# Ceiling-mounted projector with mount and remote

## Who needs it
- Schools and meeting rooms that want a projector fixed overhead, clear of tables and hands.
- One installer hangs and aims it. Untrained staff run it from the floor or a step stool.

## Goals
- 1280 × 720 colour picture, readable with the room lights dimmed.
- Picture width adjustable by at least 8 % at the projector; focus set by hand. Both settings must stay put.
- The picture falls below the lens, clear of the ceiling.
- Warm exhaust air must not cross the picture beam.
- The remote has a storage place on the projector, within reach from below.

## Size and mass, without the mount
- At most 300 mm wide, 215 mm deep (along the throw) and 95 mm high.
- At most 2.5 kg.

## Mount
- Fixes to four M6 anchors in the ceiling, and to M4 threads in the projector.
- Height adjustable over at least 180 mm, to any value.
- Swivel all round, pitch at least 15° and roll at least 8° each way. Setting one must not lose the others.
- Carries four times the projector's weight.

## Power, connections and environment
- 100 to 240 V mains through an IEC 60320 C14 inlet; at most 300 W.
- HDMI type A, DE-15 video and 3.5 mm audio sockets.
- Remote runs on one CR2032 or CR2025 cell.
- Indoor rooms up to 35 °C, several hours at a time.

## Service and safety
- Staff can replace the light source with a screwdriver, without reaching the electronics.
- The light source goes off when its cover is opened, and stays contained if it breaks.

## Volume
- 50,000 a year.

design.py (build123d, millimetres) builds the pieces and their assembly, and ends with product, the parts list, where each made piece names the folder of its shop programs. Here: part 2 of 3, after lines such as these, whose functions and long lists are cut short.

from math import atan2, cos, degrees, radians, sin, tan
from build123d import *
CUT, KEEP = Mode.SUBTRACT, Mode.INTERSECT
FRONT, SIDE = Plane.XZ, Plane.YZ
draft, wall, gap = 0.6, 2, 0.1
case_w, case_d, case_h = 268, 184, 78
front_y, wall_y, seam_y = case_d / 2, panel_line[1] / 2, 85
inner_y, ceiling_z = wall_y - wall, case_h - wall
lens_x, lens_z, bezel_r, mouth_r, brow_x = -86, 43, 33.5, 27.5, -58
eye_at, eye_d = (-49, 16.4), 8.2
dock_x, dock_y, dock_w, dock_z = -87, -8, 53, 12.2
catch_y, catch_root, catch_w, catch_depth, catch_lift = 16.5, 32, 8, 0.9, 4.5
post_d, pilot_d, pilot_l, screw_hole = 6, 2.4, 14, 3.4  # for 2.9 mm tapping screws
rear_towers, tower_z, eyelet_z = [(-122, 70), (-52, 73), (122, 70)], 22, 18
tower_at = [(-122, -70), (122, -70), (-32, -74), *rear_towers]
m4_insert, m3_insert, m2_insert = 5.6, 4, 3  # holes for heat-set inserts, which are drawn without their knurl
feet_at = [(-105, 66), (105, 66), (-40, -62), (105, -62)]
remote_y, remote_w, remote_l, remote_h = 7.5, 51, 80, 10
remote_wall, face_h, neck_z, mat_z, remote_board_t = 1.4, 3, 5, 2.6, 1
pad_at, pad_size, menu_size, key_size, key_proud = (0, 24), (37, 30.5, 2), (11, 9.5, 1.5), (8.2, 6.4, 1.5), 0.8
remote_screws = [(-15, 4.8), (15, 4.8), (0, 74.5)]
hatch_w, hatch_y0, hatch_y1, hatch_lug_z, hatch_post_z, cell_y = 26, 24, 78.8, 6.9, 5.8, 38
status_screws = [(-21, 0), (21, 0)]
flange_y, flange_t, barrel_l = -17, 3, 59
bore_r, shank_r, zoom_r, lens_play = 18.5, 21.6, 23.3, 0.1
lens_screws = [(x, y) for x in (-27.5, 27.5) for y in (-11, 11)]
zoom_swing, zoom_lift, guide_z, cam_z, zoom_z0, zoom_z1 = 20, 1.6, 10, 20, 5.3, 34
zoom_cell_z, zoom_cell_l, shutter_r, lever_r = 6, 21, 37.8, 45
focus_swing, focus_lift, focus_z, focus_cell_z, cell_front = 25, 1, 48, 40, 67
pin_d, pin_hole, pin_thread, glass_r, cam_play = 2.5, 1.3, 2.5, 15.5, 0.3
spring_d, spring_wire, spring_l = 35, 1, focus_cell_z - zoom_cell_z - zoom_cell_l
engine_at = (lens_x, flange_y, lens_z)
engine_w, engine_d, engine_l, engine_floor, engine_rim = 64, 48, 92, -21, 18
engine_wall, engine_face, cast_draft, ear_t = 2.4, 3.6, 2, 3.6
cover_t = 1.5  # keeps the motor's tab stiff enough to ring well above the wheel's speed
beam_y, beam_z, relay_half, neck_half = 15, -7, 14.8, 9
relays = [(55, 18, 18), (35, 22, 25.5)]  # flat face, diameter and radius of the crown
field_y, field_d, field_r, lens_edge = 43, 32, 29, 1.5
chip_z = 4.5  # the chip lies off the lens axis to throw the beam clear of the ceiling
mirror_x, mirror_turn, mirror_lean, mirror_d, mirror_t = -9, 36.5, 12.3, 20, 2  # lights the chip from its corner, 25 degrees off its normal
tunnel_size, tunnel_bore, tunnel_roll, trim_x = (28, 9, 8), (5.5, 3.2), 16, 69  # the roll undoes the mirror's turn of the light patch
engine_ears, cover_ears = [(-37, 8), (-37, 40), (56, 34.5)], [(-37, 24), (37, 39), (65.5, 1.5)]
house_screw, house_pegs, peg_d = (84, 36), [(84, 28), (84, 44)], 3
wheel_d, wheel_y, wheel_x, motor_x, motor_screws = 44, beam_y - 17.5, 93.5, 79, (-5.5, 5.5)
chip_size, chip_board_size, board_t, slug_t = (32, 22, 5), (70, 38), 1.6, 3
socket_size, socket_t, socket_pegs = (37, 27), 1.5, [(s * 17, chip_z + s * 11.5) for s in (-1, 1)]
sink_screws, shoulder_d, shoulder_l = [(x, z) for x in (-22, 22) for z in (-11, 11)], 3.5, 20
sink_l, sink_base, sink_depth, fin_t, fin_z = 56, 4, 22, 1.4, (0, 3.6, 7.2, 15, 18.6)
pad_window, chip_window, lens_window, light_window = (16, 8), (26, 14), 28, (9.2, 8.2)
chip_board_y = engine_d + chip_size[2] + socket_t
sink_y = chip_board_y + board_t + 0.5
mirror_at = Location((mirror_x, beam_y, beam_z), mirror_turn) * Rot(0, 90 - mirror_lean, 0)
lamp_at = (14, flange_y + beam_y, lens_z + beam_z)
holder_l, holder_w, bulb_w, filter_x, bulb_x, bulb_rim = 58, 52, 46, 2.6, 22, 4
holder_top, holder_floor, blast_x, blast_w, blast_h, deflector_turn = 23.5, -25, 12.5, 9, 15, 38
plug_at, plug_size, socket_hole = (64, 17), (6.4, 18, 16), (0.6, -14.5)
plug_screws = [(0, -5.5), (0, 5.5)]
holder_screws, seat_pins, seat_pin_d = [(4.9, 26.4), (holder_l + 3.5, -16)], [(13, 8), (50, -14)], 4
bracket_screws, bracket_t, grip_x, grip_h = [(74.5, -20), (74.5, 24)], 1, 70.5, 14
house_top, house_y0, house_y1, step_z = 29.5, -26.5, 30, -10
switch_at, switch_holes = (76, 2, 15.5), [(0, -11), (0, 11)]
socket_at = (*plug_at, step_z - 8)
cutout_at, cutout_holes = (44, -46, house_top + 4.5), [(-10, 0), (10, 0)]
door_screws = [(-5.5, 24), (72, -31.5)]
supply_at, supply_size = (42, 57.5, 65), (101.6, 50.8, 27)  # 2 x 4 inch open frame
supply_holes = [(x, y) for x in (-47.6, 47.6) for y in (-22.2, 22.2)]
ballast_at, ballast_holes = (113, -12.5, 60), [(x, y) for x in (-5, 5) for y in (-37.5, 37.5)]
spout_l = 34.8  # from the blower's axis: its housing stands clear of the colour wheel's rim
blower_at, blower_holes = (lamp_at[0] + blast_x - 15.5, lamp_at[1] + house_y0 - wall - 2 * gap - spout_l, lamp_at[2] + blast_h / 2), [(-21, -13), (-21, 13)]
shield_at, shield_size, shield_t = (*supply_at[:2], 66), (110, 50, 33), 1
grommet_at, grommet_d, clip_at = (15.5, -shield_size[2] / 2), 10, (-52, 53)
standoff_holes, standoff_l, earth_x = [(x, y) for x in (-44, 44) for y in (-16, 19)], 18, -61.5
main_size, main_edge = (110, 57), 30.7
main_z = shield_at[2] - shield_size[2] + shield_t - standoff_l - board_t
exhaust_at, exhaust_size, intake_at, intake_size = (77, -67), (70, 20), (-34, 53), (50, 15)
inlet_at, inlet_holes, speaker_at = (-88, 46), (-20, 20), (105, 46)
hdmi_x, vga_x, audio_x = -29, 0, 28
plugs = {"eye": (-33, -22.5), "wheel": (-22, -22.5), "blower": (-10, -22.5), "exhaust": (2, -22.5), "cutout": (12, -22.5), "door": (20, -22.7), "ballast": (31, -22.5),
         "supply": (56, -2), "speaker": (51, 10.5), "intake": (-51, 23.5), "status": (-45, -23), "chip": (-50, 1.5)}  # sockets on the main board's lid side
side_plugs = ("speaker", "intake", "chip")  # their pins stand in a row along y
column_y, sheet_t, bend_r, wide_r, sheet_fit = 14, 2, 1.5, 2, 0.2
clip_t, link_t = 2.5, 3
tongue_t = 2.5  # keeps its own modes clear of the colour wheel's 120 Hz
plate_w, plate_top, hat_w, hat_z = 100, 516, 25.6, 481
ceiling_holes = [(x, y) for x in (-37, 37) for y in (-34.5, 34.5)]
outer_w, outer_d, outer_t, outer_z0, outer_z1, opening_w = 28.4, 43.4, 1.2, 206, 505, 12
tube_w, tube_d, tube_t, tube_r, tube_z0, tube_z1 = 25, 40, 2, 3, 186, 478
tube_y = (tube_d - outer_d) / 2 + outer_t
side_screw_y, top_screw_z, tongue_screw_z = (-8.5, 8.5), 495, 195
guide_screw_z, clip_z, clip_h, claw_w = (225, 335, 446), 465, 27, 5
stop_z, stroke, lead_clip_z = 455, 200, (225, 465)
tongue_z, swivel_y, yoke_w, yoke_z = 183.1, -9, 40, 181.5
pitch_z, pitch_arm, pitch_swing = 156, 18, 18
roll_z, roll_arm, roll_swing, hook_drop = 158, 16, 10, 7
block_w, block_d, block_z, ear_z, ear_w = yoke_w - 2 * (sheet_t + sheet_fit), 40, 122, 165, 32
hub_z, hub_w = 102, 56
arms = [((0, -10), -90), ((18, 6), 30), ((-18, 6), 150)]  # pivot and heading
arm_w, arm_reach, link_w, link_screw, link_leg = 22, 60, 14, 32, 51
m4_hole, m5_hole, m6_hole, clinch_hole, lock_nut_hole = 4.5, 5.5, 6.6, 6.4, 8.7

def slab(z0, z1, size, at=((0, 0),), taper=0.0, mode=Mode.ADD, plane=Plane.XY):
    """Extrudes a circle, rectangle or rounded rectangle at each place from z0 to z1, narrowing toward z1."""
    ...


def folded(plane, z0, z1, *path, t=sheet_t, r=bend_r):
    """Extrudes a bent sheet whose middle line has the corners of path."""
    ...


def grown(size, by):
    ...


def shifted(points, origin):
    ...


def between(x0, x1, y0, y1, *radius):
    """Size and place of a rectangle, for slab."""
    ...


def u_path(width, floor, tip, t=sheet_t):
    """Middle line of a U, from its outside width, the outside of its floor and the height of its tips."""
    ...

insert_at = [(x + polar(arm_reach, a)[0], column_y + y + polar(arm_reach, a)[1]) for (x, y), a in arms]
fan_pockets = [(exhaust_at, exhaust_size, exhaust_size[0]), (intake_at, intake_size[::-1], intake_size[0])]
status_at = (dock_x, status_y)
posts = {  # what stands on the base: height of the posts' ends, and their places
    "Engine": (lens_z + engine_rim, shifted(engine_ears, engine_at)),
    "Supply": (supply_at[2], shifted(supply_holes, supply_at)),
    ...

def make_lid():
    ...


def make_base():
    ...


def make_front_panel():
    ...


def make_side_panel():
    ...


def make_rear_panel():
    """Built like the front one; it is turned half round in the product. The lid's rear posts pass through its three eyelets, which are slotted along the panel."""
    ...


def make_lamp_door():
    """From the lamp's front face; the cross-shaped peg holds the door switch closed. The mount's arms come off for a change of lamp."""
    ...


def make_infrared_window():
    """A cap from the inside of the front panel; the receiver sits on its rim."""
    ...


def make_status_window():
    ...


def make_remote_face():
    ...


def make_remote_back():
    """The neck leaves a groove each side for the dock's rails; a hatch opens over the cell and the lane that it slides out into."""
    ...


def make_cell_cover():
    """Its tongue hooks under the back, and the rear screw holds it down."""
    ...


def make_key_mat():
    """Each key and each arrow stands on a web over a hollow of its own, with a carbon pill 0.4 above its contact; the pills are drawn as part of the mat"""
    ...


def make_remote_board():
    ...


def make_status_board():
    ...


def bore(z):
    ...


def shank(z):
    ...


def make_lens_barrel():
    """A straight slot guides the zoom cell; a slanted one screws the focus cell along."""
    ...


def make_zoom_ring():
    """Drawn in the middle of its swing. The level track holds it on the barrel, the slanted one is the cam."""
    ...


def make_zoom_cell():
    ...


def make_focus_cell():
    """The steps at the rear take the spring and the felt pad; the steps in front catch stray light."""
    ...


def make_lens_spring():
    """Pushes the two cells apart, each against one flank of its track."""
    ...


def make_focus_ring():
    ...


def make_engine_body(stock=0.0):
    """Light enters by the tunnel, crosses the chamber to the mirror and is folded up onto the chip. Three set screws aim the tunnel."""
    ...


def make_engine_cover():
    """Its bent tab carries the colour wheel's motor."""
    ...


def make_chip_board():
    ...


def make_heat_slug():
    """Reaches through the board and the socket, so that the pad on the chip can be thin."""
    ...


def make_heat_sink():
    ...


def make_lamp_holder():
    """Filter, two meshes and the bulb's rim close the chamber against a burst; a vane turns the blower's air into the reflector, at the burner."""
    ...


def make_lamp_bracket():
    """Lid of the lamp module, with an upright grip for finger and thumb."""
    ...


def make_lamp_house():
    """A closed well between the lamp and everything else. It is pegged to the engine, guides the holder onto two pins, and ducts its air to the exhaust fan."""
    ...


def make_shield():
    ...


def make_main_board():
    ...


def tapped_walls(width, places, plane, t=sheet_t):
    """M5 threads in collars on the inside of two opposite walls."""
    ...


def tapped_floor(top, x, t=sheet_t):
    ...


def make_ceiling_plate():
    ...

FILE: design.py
def make_outer_column():
    x, y, flat = (outer_w - outer_t) / 2, (outer_d - outer_t) / 2, outer_d - 4 * outer_t
    with BuildPart() as column:
        folded(Plane.XY, outer_z0, hat_z - 0.5, (-opening_w / 2, -y), (-x, -y), (-x, y), (x, y), (x, -y), (opening_w / 2, -y), t=outer_t, r=outer_t)
        fillet([e for e in column.edges().filter_by(Axis.Y).group_by(Axis.Z)[0] if abs(e.center().X) < opening_w / 2 + gap], 3)
        for s in (-1, 1):  # cheeks that straddle the ceiling plate
            slab(s * (x - outer_t / 2), s * (x + outer_t / 2), (flat - 2, 60, 3), [(0, outer_z1 - 30)], plane=SIDE)
        slab(-outer_w / 2, outer_w / 2, m5_hole, [(y, top_screw_z) for y in side_screw_y], mode=CUT, plane=SIDE)
        slab(-outer_d / 2, 0, (10, stroke + 8.6, 4.9), [(0, stop_z - stroke / 2)], mode=CUT, plane=FRONT)  # stop slot
    return column.part


def make_inner_column():
    with BuildPart() as column:
        slab(tube_z0, tube_z1, (tube_w, tube_d, tube_r))
        slab(tube_z0, tube_z1, grown((tube_w, tube_d, tube_r), -tube_t), mode=CUT)
        slab(0, tube_d / 2, 4, [(0, z) for z in guide_screw_z], mode=CUT, plane=FRONT)
        slab(0, tube_d / 2, clinch_hole, [(0, clip_z)], mode=CUT, plane=FRONT)
        slab(0, -tube_d / 2, clinch_hole, [(0, stop_z)], mode=CUT, plane=FRONT)
        slab(-tube_w / 2, tube_w / 2, m5_hole, [(y, tongue_screw_z) for y in side_screw_y], mode=CUT, plane=SIDE)
    return column.part


def make_clamp_clip():
    """Its back lies on the outer column's lips; four claws keep it square."""
    with BuildPart() as clip:
        folded(Plane.XY, -clip_h / 2, clip_h / 2, *u_path(outer_w + 2 * (sheet_fit + clip_t), -clip_t, 6, clip_t), t=clip_t, r=wide_r)
        slab(-10, 10, (20, clip_h - 2 * claw_w, 2), [(s * (outer_w / 2 + 6), 0) for s in (-1, 1)], mode=CUT, plane=FRONT)
        slab(0, clip_t, m5_hole, mode=CUT, plane=FRONT)
    return clip.part


def make_tongue():
    width, top = tube_w - 2 * (tube_t + sheet_fit), tongue_screw_z + 8
    with BuildPart() as tongue:
        folded(FRONT, -17, 17, *u_path(width, tongue_z, top, tongue_t), t=tongue_t)
        slab(-width, width, (34, 60, 3), [(0, top - 30)], mode=KEEP, plane=SIDE)
        tapped_walls(width, [(y, tongue_screw_z) for y in side_screw_y], SIDE, tongue_t)
        slab(tongue_z, tongue_z + tongue_t, lock_nut_hole, [(0, swivel_y)], mode=CUT)
    return tongue.part


def clamp_slot(pivot_z, arm, swing):
    with BuildLine() as track:
        CenterArc((0, pivot_z), arm, -89.5 - swing, 2 * swing - 1)  # the screw's play makes up the swing
    SlotArc(track.edge(), m5_hole, mode=CUT)


def make_yoke():
    """The cheeks taper, so that the hub's ears pass them at full pitch and roll together."""
    tip, half_tip = pitch_z - pitch_arm - 8, 11.5
    with BuildPart() as yoke:
        folded(FRONT, -18, 18, *u_path(yoke_w, yoke_z, tip), r=wide_r)
        with BuildSketch(SIDE) as cheek:
            Polygon((-half_tip, tip), (half_tip, tip), (18, pitch_z + 4), (18, yoke_z), (-18, yoke_z), (-18, pitch_z + 4), align=None)
            fillet(cheek.vertices().group_by(Axis.Y)[0], 4)
            with Locations((0, pitch_z)):
                Circle(m5_hole / 2, mode=CUT)
            clamp_slot(pitch_z, pitch_arm, pitch_swing)
        extrude(amount=yoke_w, both=True, mode=KEEP)
        slab(yoke_z - sheet_t, yoke_z, (yoke_w - 10, 43, 3))
        slab(yoke_z - sheet_t, yoke_z, m6_hole, [(0, tube_y + swivel_y)], mode=CUT)
    return yoke.part


def make_joint_block():
    """Two flanges take the pitch screws, two the roll studs."""
    with BuildPart() as block:
        folded(FRONT, -15, 15, *u_path(block_w, block_z, ear_z - 1))
        folded(SIDE, -13, 13, *u_path(block_d, block_z, ear_z + 1))
        for axis, flanges in ((Axis.X, ear_z - 1), (Axis.Y, ear_z + 1)):
            fillet(block.edges().filter_by(axis).filter_by(lambda e: e.length < 3 and abs(e.center().Z - flanges) < gap), 3)
        tapped_walls(block_w, [(0, pitch_z), (0, pitch_z - pitch_arm)], SIDE)
        tapped_walls(block_d, [(0, roll_z - roll_arm)], FRONT)
        slab(-block_d, block_d, 6, [(0, roll_z)], mode=CUT, plane=FRONT)
    return block.part


def make_hub():
    """The ears hook sideways onto the studs and hang in the notches."""
    depth = block_d + 2 * (sheet_t + sheet_fit)
    with BuildPart() as hub:
        folded(SIDE, -ear_w / 2, ear_w / 2, *u_path(depth, hub_z, ear_z), r=wide_r)
        with BuildSketch(FRONT) as ear:
            with Locations((0, ear_z)):
                Rectangle(ear_w, ear_z - hub_z + 10, align=(Align.CENTER, Align.MAX))
            with Locations((m6_hole / 2, roll_z - hook_drop)):
                Rectangle(ear_w, m6_hole, align=(Align.MAX, Align.CENTER), mode=CUT)
            fillet(ear.vertices().sort_by(Axis.Y)[2:], 2.5)
            SlotCenterPoint((0, roll_z - hook_drop / 2), (0, roll_z - 0.25), m6_hole, mode=CUT)
            clamp_slot(roll_z, roll_arm, roll_swing)
        extrude(amount=depth, both=True, mode=KEEP)
        slab(hub_z, hub_z + sheet_t, (hub_w, depth - 10, 6))
        slab(hub_z, hub_z + sheet_t, m5_hole, [at for at, _ in arms], mode=CUT)
    return hub.part


def make_arm():
    with BuildPart() as arm:
        folded(SIDE, -8, link_screw + 17, *u_path(arm_w, 0, -8))
        tapped_floor(0, 0)
        slab(-sheet_t, 0, (26, m5_hole, 2.7), [(link_screw - 1, 0)], mode=CUT)
    return arm.part


def make_end_link():
    top, foot, x = hub_z - sheet_t - link_t / 2 - case_h, link_t / 2, link_leg
    with BuildPart() as link:
        folded(FRONT, -link_w / 2, link_w / 2, (link_screw - 9, top), (x, top), (x, foot), (arm_reach + 8, foot), t=link_t, r=wide_r)
        slab(0, top + foot, (arm_reach - link_screw + 17, link_w, 5), [((arm_reach + link_screw - 1) / 2, 0)], mode=KEEP)
        tapped_floor(top + foot, link_screw, link_t)
        slab(0, link_t, m4_hole, [(arm_reach, 0)], mode=CUT)
    return link.part


# ---------------------------------------------------------------- bought parts

def make_screw(d, length, head_d, head_h, drive="cross", dome=0.4):
    with BuildPart() as screw:
        slab(0, head_h, head_d)
        fillet(screw.edges().sort_by(Axis.Z)[-1], dome * head_h)
        slab(-length, 0, d)
        with BuildSketch(Plane.XY.offset(head_h)):
            if drive == "cross":
                Rectangle(d, d / 4)
                Rectangle(d / 4, d)
            else:
                RegularPolygon(drive / 2, 6, major_radius=False)
        extrude(amount=-0.55 * head_h, mode=CUT)
    return screw.part


def make_ring(inside, outside, height, taper=0):
    with BuildPart() as ring:
        slab(0, height, outside, taper=taper)
        if inside:
            slab(0, height, inside, mode=CUT)
    return ring.part


def make_shoulder_screw(d, length, *steps):
    """From the shoulder: the thread below, and above it the steps, each (diameter, top); slotted."""
    with BuildPart() as screw:
        slab(-length, 0, d)
        for (_, bottom), (step_d, top) in zip([(d, 0), *steps], steps):
            slab(bottom, top, step_d)
        slab(top - 0.6, top, (0.4, step_d), mode=CUT)
    return screw.part


def make_blind_insert():
    with BuildPart() as insert:
        slab(-8, 0, m4_insert)
        slab(-7, 0, 4, mode=CUT)
    return insert.part


def make_chip_socket():
    """From the board: spring contacts in its floor press the chip onto the engine, and two pegs place it."""
    with BuildPart() as socket:
        slab(0, socket_t + chip_size[2] - 1, socket_size, [(0, chip_z)])
        slab(socket_t, socket_t + chip_size[2], grown(chip_size[:2], 0.05), [(0, chip_z)], mode=CUT)
        slab(0, socket_t, grown(pad_window, 0.5), [(0, chip_z)], mode=CUT)
        slab(-1.4, 0, 1.95, socket_pegs)
    return socket.part


def make_clinch_nut(thread, shank_d, body_d, height):
    with BuildPart() as nut:
        slab(0, height, body_d)
        slab(-0.9, 0, shank_d)
        slab(-0.9, height, thread, mode=CUT)
    return nut.part


def make_hexagon(flats, height, thread, shank_length=0):
    with BuildPart() as hexagon:
        with BuildSketch():
            RegularPolygon(flats / 2, 6, major_radius=False, rotation=0 if shank_length else 30)
        extrude(amount=height)
        slab(-shank_length, 0, thread) if shank_length else slab(0, height, thread, mode=CUT)
    return hexagon.part


def make_block(w, d, h):
    with BuildPart() as block:
        Box(w, d, h)
    return block.part


def make_glass(d, z0, z1, crown):
    """A round lens from z0 to z1, with a convex front."""
    with BuildPart() as glass:
        with BuildSketch(FRONT):
            with BuildLine():
                Polyline((0, z1 + crown), (0, z0), (d / 2, z0), (d / 2, z1))
                TangentArc((0, z1 + crown), (d / 2, z1), tangent=(1, 0))
            make_face()
        revolve(axis=Axis.Z)
    return glass.part


def make_condenser(d, r):
    return make_glass(d, 0, lens_edge, r - (r * r - d * d / 4) ** 0.5)


def make_bulb():
    """Square rim, elliptical reflector, ceramic neck and burner, along z from the rim."""
    with BuildPart() as bulb:
        slab(0, bulb_rim, (bulb_w, bulb_w, 2))
        with BuildSketch(FRONT):
            with BuildLine():
                Polyline((8, 30), (7, 30), (7, 42), (0, 42), (0, bulb_rim), (20, bulb_rim))
                ThreePointArc((20, bulb_rim), (16.5, 19), (8, 30))
            make_face()
        revolve(axis=Axis.Z)
        slab(0, 24, 35, taper=22, mode=CUT)
        slab(6, 24, 6)
    return bulb.part


def make_fan(size, depth):
    with BuildPart() as fan:
        slab(-depth / 2, depth / 2, (size, size, 3))
        slab(-depth / 2, depth / 2, size - 3, mode=CUT)
        slab(-depth / 2, depth / 2, 0.4 * size)
        with PolarLocations(0.3 * size, 7):
            Box(0.33 * size, 0.8 * depth, 1, rotation=(40, 0, 0))
        for strut in ((size - 1, 2), (2, size - 1)):
            slab(depth / 2 - 1.5, depth / 2, strut)
    return fan.part


def make_unit(plate, thickness, holes, *bodies):
    """A unit that hangs below its fixing plate; bodies: (size, place, depth)."""
    with BuildPart() as unit:
        slab(0, -thickness, plate[0], [plate[1]])
        for size, place, depth in bodies:
            slab(0, -depth, size, [place])
        slab(0, -thickness, screw_hole, holes, mode=CUT)
    return unit.part


def make_door_switch():
    """Drawn with its plunger pressed: 1.3 past the switching point and 1.5 short of its end."""
    return make_unit(((7, 29, 2), (0, 0)), 2, switch_holes, ((7, 13), (0, 0), 7), (3, (0, 0), -1.5))


def make_lamp_plug():
    with BuildPart() as plug:
        slab(0, -plug_size[2], plug_size[:2])
        slab(0, -10, pilot_d - gap, plug_screws, mode=CUT)
    return plug.part


def make_ballast():
    """The fins of its heat sink face the side vents and run toward the exhaust fan."""
    with BuildPart() as ballast:
        add(make_unit(((22, 83, 3), (0, 0)), 2, ballast_holes, ((24, 68), (0, 0), 46)))
        slab(-4, 12, (68, 2.4), [(0, -4.4 - 3.5 * k) for k in range(12)], mode=CUT, plane=SIDE)
    return ballast.part


def make_grommet():
    with BuildPart() as grommet:
        slab(-2, 2, grommet_d)
        for s in (-1, 1):
            slab(s * shield_t / 2, s * 2, grommet_d + 3)
        slab(-2, 2, 7, mode=CUT)
    return grommet.part


def make_wheel_motor():
    with BuildPart() as motor:
        slab(0, wheel_x - motor_x - 2, 16)
        slab(0, 5.5, 2.5, [(0, z) for z in motor_screws], mode=CUT)
        slab(6, wheel_x - motor_x + 2, 3)
    return motor.part


def make_wheel_rotor():
    with BuildPart() as rotor:
        slab(-1.8, 0, 16)
        slab(0, 2, 10)
        slab(-1.8, 2, 3.06, mode=CUT)
    return rotor.part


def make_tunnel():
    with BuildPart() as tunnel:
        Box(*tunnel_size)
        Box(tunnel_size[0], *tunnel_bore, rotation=(tunnel_roll, 0, 0), mode=CUT)
    return tunnel.part


def make_port(body, nose, reach, mouth, at=((0, 0),), pegs=()):
    """A socket on the main board, from the middle of its foot on the board's rear edge; the nose reaches into the panel's opening."""
    w, d, h = body
    with BuildPart() as port:
        slab(0, h, *between(-w / 2, w / 2, -d, 0))
        slab(0, -reach, nose, [(0, h / 2)], plane=FRONT)
        slab(-reach, 9, mouth, shifted(at, (0, h / 2)), mode=CUT, plane=FRONT)
        if pegs:
            slab(0, -1.2, *pegs)
    return port.part


def make_cell_holder():
    """From the cell's middle on the remote's board; the cell slides out to the rear."""
    with BuildPart() as holder:
        slab(0, 3.7, *between(-11, 11, -11, 5))
        slab(0, 3.25, 20.4, mode=CUT)
        slab(0, 3.25, *between(-10.2, 10.2, 0, 5), mode=CUT)
    return holder.part

def make_inlet():
    with BuildPart() as inlet:
        slab(0, 3, (48, 22, 4))
        slab(-15, 0, (27, 19.4, 2))
        slab(-13, 3, (24.4, 16.4, 2), mode=CUT)
        slab(-22, 0, (2, 4), [(-7, -2), (7, -2), (0, 2)])
        slab(0, 3, screw_hole, [(x, 0) for x in inlet_holes], mode=CUT)
    return inlet.part


if __name__ == "__main__":
    DOWN, FORWARD, BACK, RIGHT, LEFT = Rot(180, 0, 0), Rot(90, 0, 0), Rot(-90, 0, 0), Rot(0, 90, 0), Rot(0, -90, 0)
    engine, lamp, shield = Pos(engine_at), Pos(lamp_at), Pos(shield_at)
    board_edge = Pos(shield_at[0], shield_at[1] + main_edge, main_z + board_t)
    video_pins = [(2.3 * c + 1.15 * (r % 2 - 0.5), 2 * r) for c in range(-2, 3) for r in (-1, 0, 1)]

    lens, remote, column = engine * FORWARD, Pos(dock_x, remote_y, key_proud), Pos(0, column_y)
    bracket_z, door_z, web_z = holder_top, ceiling_z - lamp_at[2], shield_t - shield_size[2]
    spokes = [column * Location(at, heading) for at, heading in arms]
    radial = [Rot(0, 0, a) * RIGHT for a in (0, 180)]
    clamp_seats = [
        *[column * Pos(s * yoke_w / 2, 0, z) * way for z in (pitch_z, pitch_z - pitch_arm) for s, way in ((-1, LEFT), (1, RIGHT))],
        *[column * Pos(0, s * (block_d / 2 + sheet_fit + sheet_t), roll_z - roll_arm) * way for s, way in ((-1, FORWARD), (1, BACK))],
        *[spoke * Pos(x, 0, z) for x, z in ((0, hub_z + sheet_t), (link_screw, hub_z)) for spoke in spokes]]
    top_seats = [column * Pos(s * outer_w / 2, y, top_screw_z) * way for s, way in ((-1, LEFT), (1, RIGHT)) for y in side_screw_y]
    clip_seat = column * Pos(0, -outer_d / 2 - clip_t, clip_z) * FORWARD
    guide_seats = [column * Pos(0, tube_y - tube_d / 2, z) * FORWARD for z in guide_screw_z]
    insert_seats = [Pos(x, y, case_h + link_t) for x, y in insert_at]
    motor_seats = [engine * Pos(motor_x - cover_t, wheel_y, beam_z + z) * LEFT for z in motor_screws]
    trim_tips = [engine * Pos(trim_x, beam_y, beam_z) * way * Pos(0, 0, size / 2) for way, size in ((DOWN, tunnel_size[2]), (FORWARD, tunnel_size[1]), (BACK, tunnel_size[1]))]
    lamp_seats = [lamp * Pos(x, y, z) for places, z in ((bracket_screws, bracket_z), (door_screws, door_z)) for x, y in places]
    ceiling_seats = [column * Pos(x, y, plate_top - sheet_t) * DOWN for x, y in ceiling_holes]
    flange_of = {"Engine": ear_t, "Supply": 2, "Ballast": 2, "Blower": 2, "House": wall, "Shield": shield_t}
    case_seats = {
        **{name: [Pos(x, y, z - flange_of[name]) * DOWN for x, y in places] for name, (z, places) in posts.items()},
        "Lug": [engine * Pos(*house_screw, engine_rim - ear_t) * DOWN],
        "Switch": [lamp * Pos(switch_at) * Pos(x, y, -2) * DOWN for x, y in switch_holes],
        "Socket": [lamp * Pos(socket_at) * Pos(*socket_hole, -2) * DOWN],
        "Inlet": [Pos(inlet_at[0] + x, wall_y + 3, inlet_at[1]) * BACK for x in inlet_holes],
        "Lid": [Pos(x, y, tower_z + wall) for x, y in tower_at],
        "Holder": [lamp * Pos(x, y, bracket_z + bracket_t) for x, y in holder_screws + shifted(plug_screws, plug_at)]}

    side_panel, arm, end_link, clinch_nut = make_side_panel(), make_arm(), make_end_link(), make_clinch_nut(5, clinch_hole, 8.7, 2)
    case_screw, small_screw = make_screw(2.9, 9.5, 5.5, 2.4), make_screw(2.2, 6.5, 4.2, 1.8)
    lens_screw, engine_screw = (make_screw(2.5, length, 5, 2.1) for length in (8, 6))
    sink_screw, sink_spring = make_shoulder_screw(2.5, 4, (shoulder_d, shoulder_l), (5.5, shoulder_l + 2)), make_ring(3.8, 5.2, engine_d + shoulder_l - sink_y - sink_base)
    board_screw, joint_screw = make_screw(3, 6, 5.6, 2.4), make_screw(5, 8, 9.5, 3.7, dome=0.6)
    m4_screw, guide_screw = (make_screw(4, length, 8, 3.1, dome=0.6) for length in (10, 5))
    clamp_screw, column_screw, stop_screw = (make_screw(5, length, 8.5, 5, 4, 0.1) for length in (10, 8, 6))
    ceiling_screw, ceiling_washer = make_screw(6, 25, 10.5, 3.3, 4, 0.85), make_ring(6.4, 18, 1.6)
    guide_washer, m4_washer, m5_washer = make_ring(4.3, 9, 0.8), make_ring(4.1, 8, 0.8), make_ring(5.1, 10, 1)
    stud, motor_washer, grommet, fan_foam = make_ring(0, 6, 10), make_ring(2.7, 5.5, 0.4), make_grommet(), make_block(50, 15, 2)
    insert, foot, standoff = make_blind_insert(), make_ring(0, 14, -3, 20), make_ring(3, 4.2, standoff_l)
    lamp_insert, trim_screw, mesh, lead_clip = make_ring(3, m3_insert, -4), make_ring(0, 2.5, -10), make_block(13.5, 0.3, 46), make_ring((15, 8), (18, 11), 10)
    short_pin, long_pin = (make_shoulder_screw(1.6, pin_thread, (pin_d, length)) for length in (2.5, 5))

    assembly = Compound(children=[
        Pos() * make_base(),  # Base-1
        Pos() * make_lid(),  # Lid-1
        Pos() * make_front_panel(),  # Front panel-1
        *[Rot(0, 0, a) * side_panel for a in (0, 180)],  # Side panel
        Rot(0, 0, 180) * make_rear_panel(),  # Rear panel-1
        lamp * Pos(0, 0, door_z) * make_lamp_door(),  # Lamp door-1
        Pos(eye_at[0], -inner_y, eye_at[1]) * FORWARD * make_infrared_window(),  # Infrared window-1
        Pos(eye_at[0], 3.7 - inner_y, eye_at[1]) * make_block(9, 5, 9),  # Infrared receiver-1
        Pos(status_at) * make_status_window(),  # Status window-1
        Pos(*status_at, dock_z + wall) * make_status_board(),  # Status board-1
        *[Pos(x, y, case_h) * insert for x, y in insert_at],  # Insert
        *[seat * lamp_insert for seat in lamp_seats],  # Lamp insert
        *[seat * Pos(0, 0, t) * board_screw for seat, t in zip(lamp_seats, (bracket_t, bracket_t, wall, wall))],  # Lamp screw
        *[Pos(x, y, case_h) * DOWN * foot for x, y in feet_at],  # Foot
        *[seat * case_screw for seats in case_seats.values() for seat in seats],  # Case screw
        remote * make_remote_face(),  # Remote face-1
        remote * make_remote_back(),  # Remote back-1
        remote * make_cell_cover(),  # Cell cover-1
        remote * make_key_mat(),  # Key mat-1
        remote * Pos(0, 0, mat_z) * make_remote_board(),  # Remote board-1
        remote * Pos(0, cell_y, mat_z + remote_board_t) * make_cell_holder(),  # Cell holder-1
        *[remote * Pos(x, y, remote_h - 2) * small_screw for x, y in remote_screws[:2]],  # Small screw
        remote * Pos(*remote_screws[2], hatch_post_z) * make_ring(2, m2_insert, -3),  # Cover insert-1
        remote * Pos(*remote_screws[2], remote_h - 2) * make_screw(2, 5, 4, 1.6),  # Cover screw-1
        *[Pos(x, y, dock_z + wall + board_t) * small_screw for x, y in shifted(status_screws, status_at)],  # Small screw
        *[lamp * Pos(cutout_at) * Pos(x, y) * small_screw for x, y in cutout_holes],  # Small screw
        Pos(dock_x, remote_y + remote_l / 2, dock_z - 1) * make_block(20, 15, 2),  # Dock foam-1
        lens * make_lens_barrel(),  # Lens barrel-1
        lens * Rot(0, 0, -zoom_swing) * make_zoom_ring(),  # Zoom ring-1
        lens * Pos(0, 0, flange_t) * make_ring(2 * shank_r + 0.2, 2 * shank_r + 5, 2.5),  # Zoom felt-1
        lens * make_zoom_cell(),  # Zoom cell-1
        lens * make_glass(2 * glass_r - 0.05, zoom_cell_z + wall, zoom_cell_z + zoom_cell_l - 2, 2),  # Rear lens group-1
        lens * make_focus_cell(),  # Focus cell-1
        lens * make_glass(2 * glass_r - 0.05, focus_cell_z + wall, cell_front - 8, 3),  # Front lens group-1
        lens * Pos(0, 0, focus_cell_z + 0.5) * (make_ring(35.4, 2 * bore(focus_cell_z) + 0.6, 3.5) & Pos(0, bore_r) * Box(12, 8, 8)),  # Focus felt-1
        lens * Pos(0, 0, focus_cell_z - spring_l) * make_lens_spring(),  # Lens spring-1
        lens * make_focus_ring(),  # Focus ring-1
        *[lens * Pos(0, 0, z) * way * Pos(0, 0, r) * short_pin for z, r in ((guide_z, shank(guide_z)), (focus_z, bore(focus_z) - lens_play)) for way in radial],  # Guide pin
        *[lens * Pos(0, 0, cam_z - zoom_lift) * way * Pos(0, 0, bore(cam_z - zoom_lift) - lens_play) * long_pin for way in radial],  # Cam pin
        *[lens * Pos(x, y, flange_t) * lens_screw for x, y in lens_screws],  # Lens screw
        *[engine * Pos(x, y, engine_rim + cover_t) * engine_screw for x, y in cover_ears],  # Engine screw
        engine * make_engine_body(),  # Engine body-1
        engine * make_engine_cover(),  # Engine cover-1
        engine * Pos(engine_l + 0.5 - tunnel_size[0] / 2, beam_y, beam_z) * make_tunnel(),  # Light tunnel-1
        *[tip * Pos(0, 0, 10) * trim_screw for tip in trim_tips],  # Trim screw
        engine * Pos(trim_x, beam_y, engine_rim) * make_ring(0, (7, 10), -23),  # Tunnel pad-1
        engine * Pos(relays[0][0], beam_y, beam_z) * LEFT * make_condenser(*relays[0][1:]),  # Condenser lens-1
        engine * Pos(relays[1][0], beam_y, beam_z) * LEFT * make_condenser(*relays[1][1:]),  # Relay lens-1
        engine * mirror_at * make_ring(0, mirror_d, -mirror_t),  # Fold mirror-1
        engine * Pos(0, field_y) * FORWARD * make_condenser(field_d, field_r),  # Field lens-1
        engine * Pos(motor_x, wheel_y, beam_z) * RIGHT * Rot(0, 0, 90) * make_wheel_motor(),  # Wheel motor-1
        engine * Pos(wheel_x + 0.5, wheel_y, beam_z) * RIGHT * make_wheel_rotor(),  # Wheel rotor-1
        engine * Pos(wheel_x + 0.5, wheel_y, beam_z) * RIGHT * make_ring(10.05, wheel_d, 1),  # Colour wheel-1
        *[seat * motor_washer for seat in motor_seats],  # Motor washer
        *[seat * Pos(0, 0, 0.4) * engine_screw for seat in motor_seats],  # Engine screw
        engine * Pos(0, engine_d + chip_size[2] / 2, chip_z) * FORWARD * make_block(*chip_size),  # Micromirror chip-1
        engine * Pos(0, chip_board_y) * FORWARD * make_chip_socket(),  # Chip socket-1
        engine * Pos(0, engine_d, chip_z) * BACK * make_ring(grown(chip_size[:2], 0.3), socket_size, 1.5),  # Chip gasket-1
        engine * Pos(0, chip_board_y + board_t) * FORWARD * make_chip_board(),  # Chip board-1
        engine * Pos(0, sink_y - slug_t, chip_z) * FORWARD * make_ring(0, pad_window, 0.8),  # Thermal pad-1
        engine * Pos(0, sink_y, chip_z) * FORWARD * make_heat_slug(),  # Heat slug-1
        engine * Pos(0, sink_y) * make_heat_sink(),  # Heat sink-1
        engine * Pos(0, sink_y, chip_z) * FORWARD * make_ring(grown(pad_window, 1), socket_size, 0.5),  # Sink insulator-1
        *[engine * Pos(x, sink_y + sink_base, z) * BACK * sink_spring for x, z in sink_screws],  # Sink spring
        *[engine * Pos(x, engine_d, z) * BACK * sink_screw for x, z in sink_screws],  # Sink screw
        lamp * make_lamp_house(),  # Lamp house-1
        lamp * make_lamp_holder(),  # Lamp holder-1
        lamp * Pos(0, 0, bracket_z) * make_lamp_bracket(),  # Lamp bracket-1
        lamp * Pos(*plug_at, bracket_z) * make_lamp_plug(),  # Lamp plug-1
        lamp * Pos(socket_at) * make_unit(((7, 24, 2), (0.3, -6)), 2, [socket_hole], *[(plug_size[:2], (0, 0), d) for d in (4, socket_at[2] + plug_size[2] - bracket_z)]),  # Lamp socket-1
        *[lamp * Pos(blast_x + 0.35, s * (holder_w / 2 - wall), holder_top) * Rot(-s * draft, 0, 0) * Pos(0, -s * 0.15, -23.4) * mesh for s in (-1, 1)],  # Lamp mesh
        lamp * Pos(bulb_x, 0) * RIGHT * make_bulb(),  # Bulb-1
        lamp * Pos(filter_x + 0.55, 0, -0.2) * make_block(1.1, bulb_w + 0.7, bulb_w - 0.4),  # Ultraviolet filter-1
        Pos(supply_at) * make_unit(((*supply_size[:2], 1), (0, 0)), 2, supply_holes, ((84, 48), (0, 0), supply_size[2])),  # Power supply-1
        Pos(ballast_at) * make_ballast(),  # Ballast-1
        Pos(blower_at) * make_unit(((22, 34, 4), (-14, 0)), 2, blower_holes, (41, (0, 0), 15), ((10, spout_l), (15.5, spout_l / 2), blast_h)),  # Blower-1
        lamp * Pos(switch_at) * make_door_switch(),  # Door switch-1
        lamp * Pos(cutout_at) * make_unit(((27, 7, 3), (0, 0)), 1, cutout_holes, ((13, 7), (0, 0), cutout_at[2] - house_top)),  # Thermal cut-out-1
        Pos(*exhaust_at, ceiling_z - exhaust_size[0] / 2) * FORWARD * make_fan(*exhaust_size),  # Exhaust fan-1
        Pos(*intake_at, ceiling_z - intake_size[0] / 2) * RIGHT * make_fan(*intake_size),  # Intake fan-1
        *[Pos(x, y, ceiling_z - height - 1) * Rot(0, 0, 0 if w > d else 90) * fan_foam for (x, y), (w, d), height in fan_pockets],  # Fan foam
        Pos(inlet_at[0], wall_y, inlet_at[1]) * BACK * make_inlet(),  # Mains inlet-1
        Pos(speaker_at[0], inner_y, speaker_at[1]) * FORWARD * make_ring(0, 28, 6),  # Speaker-1
        Pos(clip_at[0] - 3, inner_y - 4.5, clip_at[1]) * RIGHT * make_ring((11, 6), (14, 9), 6),  # Cable clip-1
        shield * make_shield(),  # Shield-1
        *[shield * Pos(x, y, web_z - standoff_l) * standoff for x, y in standoff_holes],  # Standoff
        *[shield * Pos(s * (shield_size[0] - shield_t) / 2, *grommet_at) * RIGHT * grommet for s in (-1, 1)],  # Grommet
        shield * Pos(earth_x, 0) * DOWN * make_ring(0, 4, 10),  # Earth stud-1
        shield * Pos(earth_x, 0, -shield_t) * DOWN * make_ring(4.3, 8, 0.8),  # Earth lug-1
        shield * Pos(earth_x, 0, -shield_t - 0.8) * DOWN * make_ring(4.3, 8, 0.5),  # Toothed washer-1
        shield * Pos(earth_x, 0, -shield_t - 1.3) * DOWN * make_hexagon(7, 3.2, 4),  # Earth nut-1
        Pos(*shield_at[:2], main_z) * make_main_board(),  # Main board-1
        board_edge * Pos(hdmi_x, 0, 0) * make_port((15, 11, 6.6), (15, 5.6), 1, (14, 4.6)),  # HDMI socket-1
        board_edge * Pos(vga_x, 0, 0) * make_port((30.8, 15, 12.6), (16.4, 8, 2), 5.8, 1, video_pins, (3, [(-12.5, -4.9), (12.5, -4.9)])),  # Video socket-1
        board_edge * Pos(audio_x, 0, 0) * make_port((6, 12, 5.2), 5, 2, 3.6, pegs=(1.5, [(0, -3.5), (0, -10.5)])),  # Audio socket-1
        *[Pos(x, y, main_z) * DOWN * board_screw for x, y in shifted(standoff_holes, shield_at)],  # Board screw
        column * make_ceiling_plate(),  # Ceiling plate-1
        *[seat * ceiling_washer for seat in ceiling_seats],  # Ceiling washer
        *[seat * Pos(0, 0, 1.6) * ceiling_screw for seat in ceiling_seats],  # Ceiling screw
        column * make_outer_column(),  # Outer column-1
        *[column * Pos(0, outer_d / 2 + 5.5, z) * lead_clip for z in lead_clip_z],  # Lead clip
        column * Pos(0, tube_y) * make_inner_column(),  # Inner column-1

        *[column * Pos(0, tube_y + s * (tube_d / 2 - tube_t), z) * way * clinch_nut for s, z, way in ((-1, clip_z, BACK), (1, stop_z, FORWARD))],  # Clinch nut
        column * Pos(0, -outer_d / 2, clip_z) * make_clamp_clip(),  # Clamp clip-1
        *[seat * Pos(0, 0, 1) * column_screw for seat in top_seats],  # Column screw
        *[column * Pos(s * tube_w / 2, tube_y + y, tongue_screw_z) * way * column_screw for s, way in ((-1, LEFT), (1, RIGHT)) for y in side_screw_y],  # Column screw
        clip_seat * Pos(0, 0, 1) * clamp_screw,  # Clamp screw-1
        column * Pos(0, tube_y + tube_d / 2, stop_z) * BACK * stop_screw,  # Stop screw-1
        *[seat * guide_washer for seat in guide_seats],  # Guide washer
        *[seat * Pos(0, 0, 0.8) * guide_screw for seat in guide_seats],  # Guide screw
        *[seat * m4_washer for seat in insert_seats],  # M4 washer
        *[seat * Pos(0, 0, 0.8) * m4_screw for seat in insert_seats],  # M4 screw
        column * Pos(0, tube_y) * make_tongue(),  # Tongue-1
        column * Pos(0, tube_y + swivel_y, yoke_z) * make_ring(6.4, 18, 1.6),  # Friction washer-1
        column * Pos(0, tube_y + swivel_y, yoke_z - sheet_t) * DOWN * make_ring(6.4, 12, 1.6),  # Swivel washer-1
        column * Pos(0, tube_y + swivel_y, yoke_z - sheet_t - 1.6) * DOWN * make_ring(6.4, 12, 0.5),  # Wave washer-1
        column * Pos(0, tube_y + swivel_y, yoke_z - sheet_t - 2.1) * DOWN * make_hexagon(10, 4, 6, 16),  # Swivel bolt-1
        column * Pos(0, tube_y + swivel_y, tongue_z + tongue_t) * make_clinch_nut(6, lock_nut_hole, 11, 5),  # Swivel nut-1

        column * make_yoke(),  # Yoke-1
        column * make_joint_block(),  # Joint block-1
        *[column * Pos(0, s * (block_d / 2 - sheet_t), roll_z) * way * stud for s, way in ((-1, FORWARD), (1, BACK))],  # Roll stud
        column * make_hub(),  # Hub-1
        *[spoke * Pos(0, 0, hub_z) * arm for spoke in spokes],  # Arm
        *[spoke * Pos(0, 0, case_h) * end_link for spoke in spokes],  # End link
        *[seat * m5_washer for seat in clamp_seats + [clip_seat] + top_seats],  # M5 washer
        *[seat * Pos(0, 0, 1) * joint_screw for seat in clamp_seats],  # Joint screw
    ])

    def copies(piece, first, last=None):
        return [f"{piece}-{k}" for k in (range(first, last + 1) if last else range(1, first + 1))]

    def put(what, way=None, travel=90):
        names = [n if n[-1].isdigit() or n[0] == "@" else n + "-1" for n in ([what] if isinstance(what, str) else what)]
        return {"put": names, **({"path": way} if isinstance(way, list) else {"from": way, "travel": travel} if way else {})}

    def group(name, *steps):
        return {"group": name, "steps": list(steps)}

    def made(name, material, finish):
        return {name: {"folder": name.lower().replace(" ", "_"), "material": material, "finish": finish}}

    def unit(name, what, material, finish, **more):
        return {name: {"bought": what, "material": material, "finish": finish, **more}}

    def lead(colour, d, *points, sheath="plastic"):
        ways = [(Vector(b) - Vector(a)).normalized() for a, b in zip((points[0], *points), (*points[1:], points[-1]))]
        return {"d": d, "finish": f"{colour} {sheath}", "through": [["case", p, way] for p, way in zip(points, ways)]}

    def plug(name, along=0):
        x, y = shifted(shifted([plugs[name]], shield_at), (0.5, along) if name in side_plugs else (along, -0.5))[0]
        return (x, y, main_z - 8.5), (x, y, main_z)

    def loom(name, colours, *points):
        pins = {colour: 2 * k + 1 - len(colours.split()) for k, colour in enumerate(colours.split())}  # 2 mm apart
        return [lead(colour, 1.1, *[(x + 0.6 * d, y + 0.3 * d, z) for x, y, z in points], *plug(name, d)) for colour, d in pins.items()]

    def screwed(d, pitch, length):
        return [{"male": True, "d": d, "pitch": pitch, "from": (0, 0, 0), "to": (0, 0, -length)}]

    UP, BELOW, AHEAD, BEHIND, EAST, WEST = (0, 0, 1), (0, 0, -1), (0, -1, 0), (0, 1, 0), (1, 0, 0), (-1, 0, 0)
    numbers = iter(range(1, 99))
    screws_of = {name: [f"Case screw-{next(numbers)}" for _ in seats] for name, seats in case_seats.items()}
    white, black, powder, steel = "#f2f2f0 plastic", "black plastic", "white paint", "steel DC01"
    motor = "brushless motor 12 V 2 W, 7200 rpm, with driver, speed input and open-collector index sensor"
    four_wire = "black red yellow blue"  # return, 12 V, tacho or index, speed
    feed_x, feed_y = shifted([plugs["supply"]], shield_at)[0]
    swivel_at, lens_at = (0, column_y + tube_y + swivel_y, yoke_z), (lens_x, flange_y - cam_z, lens_z)
    wheel_at, zoom_end = (lens_x + wheel_x, flange_y + wheel_y, lamp_at[2]), 2 * zoom_swing
    focus_body = ["Focus cell-1", "Focus ring-1", "Front lens group-1", "Focus felt-1", *copies("Guide pin", 3, 4)]
    bodies = {
        "ceiling": ["Ceiling plate-1", "Outer column-1", *copies("Lead clip", 2), *copies("Ceiling screw", 4), *copies("Ceiling washer", 4), *copies("Column screw", 4), *copies("M5 washer", 14, 17)],
        "column": ["Inner column-1", "Clamp clip-1", "Clamp screw-1", "M5 washer-13", *copies("Column screw", 5, 8), "Stop screw-1", *copies("Guide screw", 3),
                   *copies("Guide washer", 3), "Wave washer-1", *copies("Clinch nut", 2), "Tongue-1", "Friction washer-1", "Swivel washer-1", "Swivel bolt-1", "Swivel nut-1"],
        "yoke": ["Yoke-1"],
        "block": ["Joint block-1", *copies("Roll stud", 2), *copies("Joint screw", 6), *copies("M5 washer", 6)],
        "zoom ring": ["Zoom ring-1"],
        "zoom cell": ["Zoom cell-1", "Rear lens group-1", "Lens spring-1", *copies("Cam pin", 2)],
        "focus": focus_body,
        "wheel": ["Wheel rotor-1", "Colour wheel-1"],
        "remote": ["Remote face-1", "Remote back-1", "Cell cover-1", "Key mat-1", "Remote board-1", "Cell holder-1", "Cover insert-1", "Cover screw-1", *copies("Small screw", 2)],
        "case": ["Base-1", "Lid-1", "Front panel-1", "Rear panel-1", "Lamp door-1", "Infrared window-1", "Infrared receiver-1", "Status window-1", "Status board-1",
                 "Dock foam-1", "Lens barrel-1", "Zoom felt-1", "Engine body-1", "Engine cover-1", "Light tunnel-1", "Fold mirror-1", "Field lens-1", "Wheel motor-1",
                 "Tunnel pad-1", "Condenser lens-1", "Relay lens-1", "Chip socket-1", "Sink insulator-1", "Lamp house-1",
                 "Chip gasket-1", "Heat slug-1", "Lamp plug-1", "Lamp socket-1", "Cable clip-1", *copies("Grommet", 2), *copies("Fan foam", 2),
                 "Micromirror chip-1", "Chip board-1", "Thermal pad-1", "Heat sink-1", "Lamp holder-1", "Lamp bracket-1", "Bulb-1", "Ultraviolet filter-1",
                 "Power supply-1", "Ballast-1", "Blower-1", "Door switch-1", "Thermal cut-out-1", "Exhaust fan-1", "Intake fan-1", "Mains inlet-1", "Speaker-1",
                 "Shield-1", "Earth stud-1", "Earth lug-1", "Toothed washer-1", "Earth nut-1", "Main board-1", "HDMI socket-1", "Video socket-1", "Audio socket-1", "Hub-1", *sum(screws_of.values(), []),
                 *[c for piece, n in (("Side panel", 2), ("Insert", 3), ("Foot", 4), ("Guide pin", 2), ("Lens screw", 4), ("Engine screw", 5), ("Trim screw", 3), ("Motor washer", 2),
                                      ("Lamp insert", 4), ("Lamp screw", 4), ("Lamp mesh", 2), ("Sink spring", 4), ("Sink screw", 4), ("Standoff", 4), ("Board screw", 4), ("Arm", 3), ("End link", 3))
                   for c in copies(piece, n)],
                 *copies("Small screw", 3, 6), *copies("M4 screw", 3), *copies("M4 washer", 3), *copies("Joint screw", 7, 12), *copies("M5 washer", 7, 12)]}

    product = {
        "name": "Ceiling-mounted projector",
        "yearly": 50000,
        "pieces": {name: entry for kind in [
            *[made(n, "PC-ABS V0", white) for n in ("Base", "Lid", "Front panel", "Side panel", "Rear panel")],
            made("Lamp door", "PC V0", white),
            # The two windows are smoked, and pass infrared and the lamps' light
            *[made(n, "PC", black) for n in ("Infrared window", "Status window", "Lens barrel", "Zoom ring", "Zoom cell", "Focus cell")],
            made("Focus ring", "ABS", "#b9bbbe paint"),
            *[made(n, "ABS", white) for n in ("Remote face", "Remote back", "Cell cover")],
            made("Key mat", "silicone", "#a9abad plastic"),
            *[made(n, "FR4", "green plastic") for n in ("Main board", "Chip board", "Status board", "Remote board")],
            made("Engine body", "aluminium A380", "black paint"),
            made("Engine cover", "galvanised steel DX51D", "black paint"),
            made("Heat slug", "copper", "copper"),
            made("Heat sink", "aluminium 6063-T6", "aluminium"),
            *[made(n, "PPS-GF40", black) for n in ("Lamp holder", "Lamp house")],
            made("Lens spring", "spring steel", "blackened steel"),
            *[made(n, "galvanised steel DX51D", "zinc steel") for n in ("Lamp bracket", "Shield")],
            *[made(n, steel, powder) for n in ("Ceiling plate", "Outer column", "Tongue", "Joint block", "Arm", "End link")],
            *[made(n, "structural steel S355", powder) for n in ("Clamp clip", "Yoke", "Hub")],
            made("Inner column", "mild steel S235", powder),
            *[{name: {"bought": size}} for name, size in {
                "Case screw": "TAPPING 2.9x9.5", "Small screw": "TAPPING 2.2x6.5", "Lens screw": "ISO7045 M2.5x8", "Trim screw": "ISO4026 M2.5x10",
                "Engine screw": "ISO7045 M2.5x6", "Board screw": "ISO7045 M3x6", "M4 screw": "ISO7045 M4x10", "Joint screw": "ISO7045 M5x8",
                "Swivel bolt": "ISO4017 M6x16", "Swivel washer": "ISO7089 M6", "Wave washer": "DIN137 M6", "Lamp screw": "ISO7045 M3x6",
                "Guide screw": "ISO7045 M4x5", "Guide washer": "ISO7089 M4", "Roll stud": "STUD M6x10", "Earth stud": "STUD M4x10", "Earth nut": "ISO4032 M4",
                "Standoff": "STANDOFF M3x18", "Clinch nut": "CLINCH M5", "Lamp insert": "INSERT M3x4", "Foot": "FOOT 14x3",
                "Cover insert": "INSERT M2x3", "Cover screw": "ISO7045 M2x5"}.items()],
            # Column, stop and guide screws are bought with a locking patch
            {f"{n} screw": {"bought": f"ISO4762 M5x{length}", "finish": "zinc steel"} for n, length in (("Clamp", 10), ("Column", 8), ("Stop", 6))},
            *[unit(f"M{d} washer", f"NF E 25-511 Z conical lock washer M{d}", "spring steel", "zinc steel") for d in (4, 5)],
            unit("Motor washer", "DIN 6798 toothed lock washer M2.5", "spring steel", "zinc steel"),
            unit("Friction washer", "wide nylon washer 6.4 x 18 x 1.6", "PA6", black),
            {"Ceiling screw": {"bought": "ISO7380 M6x25", "finish": "blackened steel"}},  # into M6 anchors, which belong to the ceiling
            unit("Ceiling washer", "ISO 7093 wide washer 6.4 x 18", "steel", "blackened steel"),
            unit("Swivel nut", "self-clinching lock nut M6", "steel", "zinc steel", threads=[{"male": False, "d": 6, "pitch": 1, "from": (0, 0, -0.9), "to": (0, 0, 5)}]),
            unit("Earth lug", "ring terminal M4", "copper", "copper"),
            unit("Toothed washer", "DIN 6798 toothed lock washer M4", "spring steel", "zinc steel"),
            unit("Insert", "closed-end heat-set insert M4 x 8, 6.3 over the knurl", "brass", "brass", threads=[{"male": False, "d": 4, "pitch": 0.7, "from": (0, 0, 0), "to": (0, 0, -7)}]),
            *[unit(f"{n} pin", f"thread-forming follower screw 1.6 x 2.5, head 2.5 x {length}", "steel", "blackened steel", threads=screwed(1.6, -0.5, pin_thread))
              for n, length in (("Guide", 2.5), ("Cam", 5))],
            unit("Sink screw", "shoulder screw M2.5, shoulder 3.5 x 20", "steel", "zinc steel", threads=screwed(2.5, 0.45, 4)),
            unit("Sink spring", "compression spring 0.7 x 5.2, free length 11, 7 N/mm", "spring steel", "zinc steel"),
            unit("Sink insulator", "self-adhesive insulating frame 37 x 27 x 0.5", "PET", black),
            unit("Chip socket", "spring-contact socket for the micromirror chip, 114 ways", "PPS-GF40", black),
            unit("Tunnel pad", "self-adhesive silicone foam block 7 x 10 x 23", "foam", "grey plastic"),
            unit("Lamp mesh", "stainless wire mesh 13.5 x 46, 0.4 openings", "stainless steel 304", "steel"),
            unit("Lead clip", "self-adhesive cable clip for two leads", "PA6", white),  # mains and video leads run down the column's back
            unit("Dock foam", "self-adhesive foam 20 x 15 x 2", "foam", black),
            unit("Fan foam", "self-adhesive foam 50 x 15 x 2", "foam", black),
            unit("Chip gasket", "self-adhesive foam frame 37 x 27 x 1.5", "foam", black),
            unit("Zoom felt", "self-adhesive soft felt ring 2.5 thick", "felt", black),
            unit("Focus felt", "self-adhesive soft felt pad 12 x 3.5 x 1.5", "felt", black),
            unit("Thermal pad", "thermal pad 16 x 8 x 0.8, 6 W/mK", "silicone", "grey plastic"),
            unit("Front lens group", "glass lens group d 31, 4 elements", "glass", "#14161c plastic", grams=35),
            unit("Rear lens group", "glass lens group d 31, 7 elements, f/2.5", "glass", "clear", grams=35),
            unit("Condenser lens", "plano-convex glass lens d 18, f 22.5, index 1.8", "glass", "clear"),
            unit("Relay lens", "plano-convex glass lens d 22, f 32, index 1.8", "glass", "clear"),
            unit("Field lens", "plano-convex glass lens d 32, f 47, index 1.62", "glass", "clear"),
            unit("Fold mirror", "front-surface glass mirror d 20", "glass", "chrome"),
            unit("Light tunnel", "glass light tunnel 5.5 x 3.2 x 28 in a steel sleeve", "glass", "chrome"),
            unit("Ultraviolet filter", "coated glass ultraviolet filter", "glass", "clear"),
            unit("Bulb", "mercury lamp bulb in glass reflector, 200 W", "glass", "chrome", grams=70),
            unit("Wheel motor", motor, "aluminium", "aluminium", grams=12,
                 threads=[{"male": False, "d": 2.5, "pitch": 0.45, "from": (0, z, 0), "to": (0, z, 5.5)} for z in motor_screws]),
            unit("Wheel rotor", motor, "aluminium", "aluminium", grams=2),
            unit("Colour wheel", "dichroic glass disc d 44, six segments", "glass", "#3060c0 plastic", grams=4),
            unit("Micromirror chip", "micromirror chip 0.65 inch, 1280 x 720, corner-lit, 12 degree tilt, 3 W", "ceramic", "grey plastic", grams=10),
            unit("Power supply", "fused power supply unit 100-240 V 260 W, 12 V out and 380 V out with enable input", "FR4", "#c8b040 plastic", grams=300),
            unit("Ballast", "lamp ballast 380 V 200 W, with opto-isolated enable, sync and lamp-lit signals", "aluminium", "aluminium", grams=160),
            unit("Blower", "blower 12 V 2 W, four-wire", "PBT-GF30", black, grams=25),
            unit("Exhaust fan", "fan 70 x 20, 12 V 3 W, four-wire", "PBT-GF30", black, grams=65),
            unit("Intake fan", "fan 50 x 15, 12 V 1.5 W, four-wire", "PBT-GF30", black, grams=28),
            unit("Lamp plug", "lamp connector plug, 2 poles, 5 kV 5 A", "PPS-GF40", black, grams=3),
            unit("Lamp socket", "lamp connector socket, 2 poles, 5 kV 5 A", "PPS-GF40", black, grams=3),
            unit("Grommet", "grommet 7 x 10 x 1", "rubber", "black rubber"),
            unit("Cable clip", "self-adhesive cable clip", "PA6", white),
            unit("Door switch", "door interlock switch 30 V 0.1 A", "PBT-GF30", black, grams=3),
            unit("Thermal cut-out", "thermal cut-out 100 C, gold contacts, 30 V 0.1 A", "bakelite", black, grams=5),
            unit("Mains inlet", "IEC 60320 C14 mains inlet 250 V 10 A", "PA6-GF30 V0", black, grams=12),
            unit("HDMI socket", "HDMI type A socket, right-angled", "steel", "steel", grams=3),
            unit("Video socket", "DE-15 socket, right-angled", "steel", "steel", grams=8),
            unit("Audio socket", "3.5 mm audio socket", "PA6", black, grams=1),
            unit("Cell holder", "surface-mounted holder for one CR2032 or CR2025 cell, 3.7 high", "PBT-GF30", black, grams=1),
            unit("Speaker", "speaker d 28, 4 ohm 2 W", "steel", black, grams=10),
            unit("Infrared receiver", "infrared receiver module 38 kHz 3.3 V", "PC", black, grams=1),
        ] for name, entry in kind.items()},
        "bodies": bodies,
        "joins": [
            # Inserts are melted in; studs, standoffs and nuts are self-clinching, with the sheet squeezed into their undercut
            *[[a, b + "-1", "press"] for names, b in ((copies("Insert", 3) + copies("Lamp insert", 3, 4), "Base"), (copies("Lamp insert", 2), "Lamp house"),
                                                      (copies("Standoff", 4) + ["Earth stud-1"], "Shield"), (copies("Roll stud", 2), "Joint block"),
                                                      (copies("Clinch nut", 2), "Inner column"), (["Swivel nut-1"], "Tongue"), (["Cover insert-1"], "Remote face")) for a in names],
            *[[a, b + "-1", "glue"] for names, b in (
                (["Fan foam-1"], "Exhaust fan"), (["Fan foam-2"], "Intake fan"),
                (copies("Foot", 4), "Base"), (copies("Lead clip", 2), "Outer column"), (copies("Lamp mesh", 2), "Lamp holder"),
                (("Condenser lens-1", "Relay lens-1", "Light tunnel-1", "Fold mirror-1", "Field lens-1"), "Engine body")) for a in names],
            # The tunnel is locked with adhesive once aimed. Bulb, filter and meshes are set in ceramic cement, the slug in thermal adhesive; the pad holds by its own tack
            *[[a + "-1", b + "-1", "glue"] for a, b in (
                ("Infrared window", "Front panel"), ("Infrared receiver", "Infrared window"), ("Status window", "Lid"), ("Dock foam", "Lid"), ("Speaker", "Rear panel"),
                ("Zoom felt", "Lens barrel"), ("Focus felt", "Focus cell"), ("Focus ring", "Focus cell"), ("Front lens group", "Focus cell"),
                ("Rear lens group", "Zoom cell"), ("Heat slug", "Heat sink"), ("Thermal pad", "Heat slug"), ("Chip gasket", "Engine body"),
                ("Bulb", "Lamp holder"), ("Ultraviolet filter", "Lamp holder"), ("Cable clip", "Rear panel"), ("Colour wheel", "Wheel rotor"),
                ("Sink insulator", "Heat sink"), ("Tunnel pad", "Light tunnel"),
                # Soldered
                ("HDMI socket", "Main board"), ("Video socket", "Main board"), ("Audio socket", "Main board"), ("Cell holder", "Remote board"))]],
        "joints": [
            {"name": "drop", "type": "slide", "on": "ceiling", "moves": "column", "at": (0, column_y, clip_z), "axis": BELOW, "range": [0, stroke],
             "holds_by": ["Clamp clip-1", "Outer column-1"]},
            {"name": "swivel", "type": "hinge", "on": "column", "moves": "yoke", "at": swivel_at, "axis": UP, "holds_by": ["Friction washer-1", "Yoke-1"]},
            {"name": "pitch", "type": "hinge", "on": "yoke", "moves": "block", "at": (0, column_y, pitch_z), "axis": EAST, "range": [-pitch_swing, pitch_swing],
             "holds_by": ["M5 washer-3", "Yoke-1"]},
            {"name": "roll", "type": "hinge", "on": "block", "moves": "case", "at": (0, column_y, roll_z), "axis": BEHIND, "range": [-roll_swing, roll_swing],
             "holds_by": ["M5 washer-5", "Hub-1"]},
            {"name": "zoom", "type": "hinge", "on": "case", "moves": "zoom ring", "at": lens_at, "axis": AHEAD, "range": [0, zoom_end], "holds_by": ["Zoom felt-1", "Zoom ring-1"]},
            {"name": "rear group", "type": "slide", "on": "case", "moves": "zoom cell", "at": lens_at, "axis": AHEAD, "range": [0, 2 * zoom_lift]},
            # The pins run in straight slanted slots, which follow a helix only nearly
            {"name": "focus", "type": "screw", "on": "case", "moves": "focus", "at": lens_at, "axis": AHEAD, "pitch": 360 * focus_lift / focus_swing,
             "range": [-focus_swing, focus_swing], "holds_by": ["Focus felt-1", "Lens barrel-1"]},
            {"name": "wheel", "type": "hinge", "on": "case", "moves": "wheel", "at": wheel_at, "axis": EAST},
            {"name": "undock", "type": "slide", "on": "case", "moves": "remote", "at": (dock_x, remote_y, neck_z), "axis": BEHIND, "range": [0, remote_l],
             "comes_out": True, "after": {"catch": catch_lift}, "holds_by": ["Lid-1", "Remote back-1"]}],
        "limbs": [{"name": "catch", "of": "Lid-1", "box": [(dock_x - catch_w / 2 - 0.5, catch_y - 3.5, remote_h - catch_depth), (dock_x + catch_w / 2 + 0.5, catch_root, dock_z + wall + 0.5)],
                   "at": (dock_x, catch_root, dock_z + wall / 2), "axis": WEST, "range": [0, catch_lift]}],
        "stops": [{"joint": joint, "at": at, "between": between} for joint, ends, between in (
            ("drop", (0, stroke), ["Stop screw-1", "Outer column-1"]), ("pitch", (-pitch_swing, pitch_swing), ["Joint screw-3", "Yoke-1"]),
            ("roll", (-roll_swing, roll_swing), ["Joint screw-5", "Hub-1"]), ("zoom", (0, zoom_end), ["Guide pin-1", "Zoom ring-1"]),
            ("focus", (-focus_swing, focus_swing), ["Guide pin-3", "Lens barrel-1"]), ("undock", (0,), ["Remote face-1", "Status window-1"])) for at in ends],
        "followers": [{"joint": "rear group", "between": ["Cam pin-1", "Zoom ring-1"], "pushed": True}],
        "springs": [{"copy": "Lens spring-1", "from": ["zoom cell", (lens_x, flange_y - focus_cell_z + spring_l, lens_z)], "to": ["focus", (lens_x, flange_y - focus_cell_z, lens_z)]}],
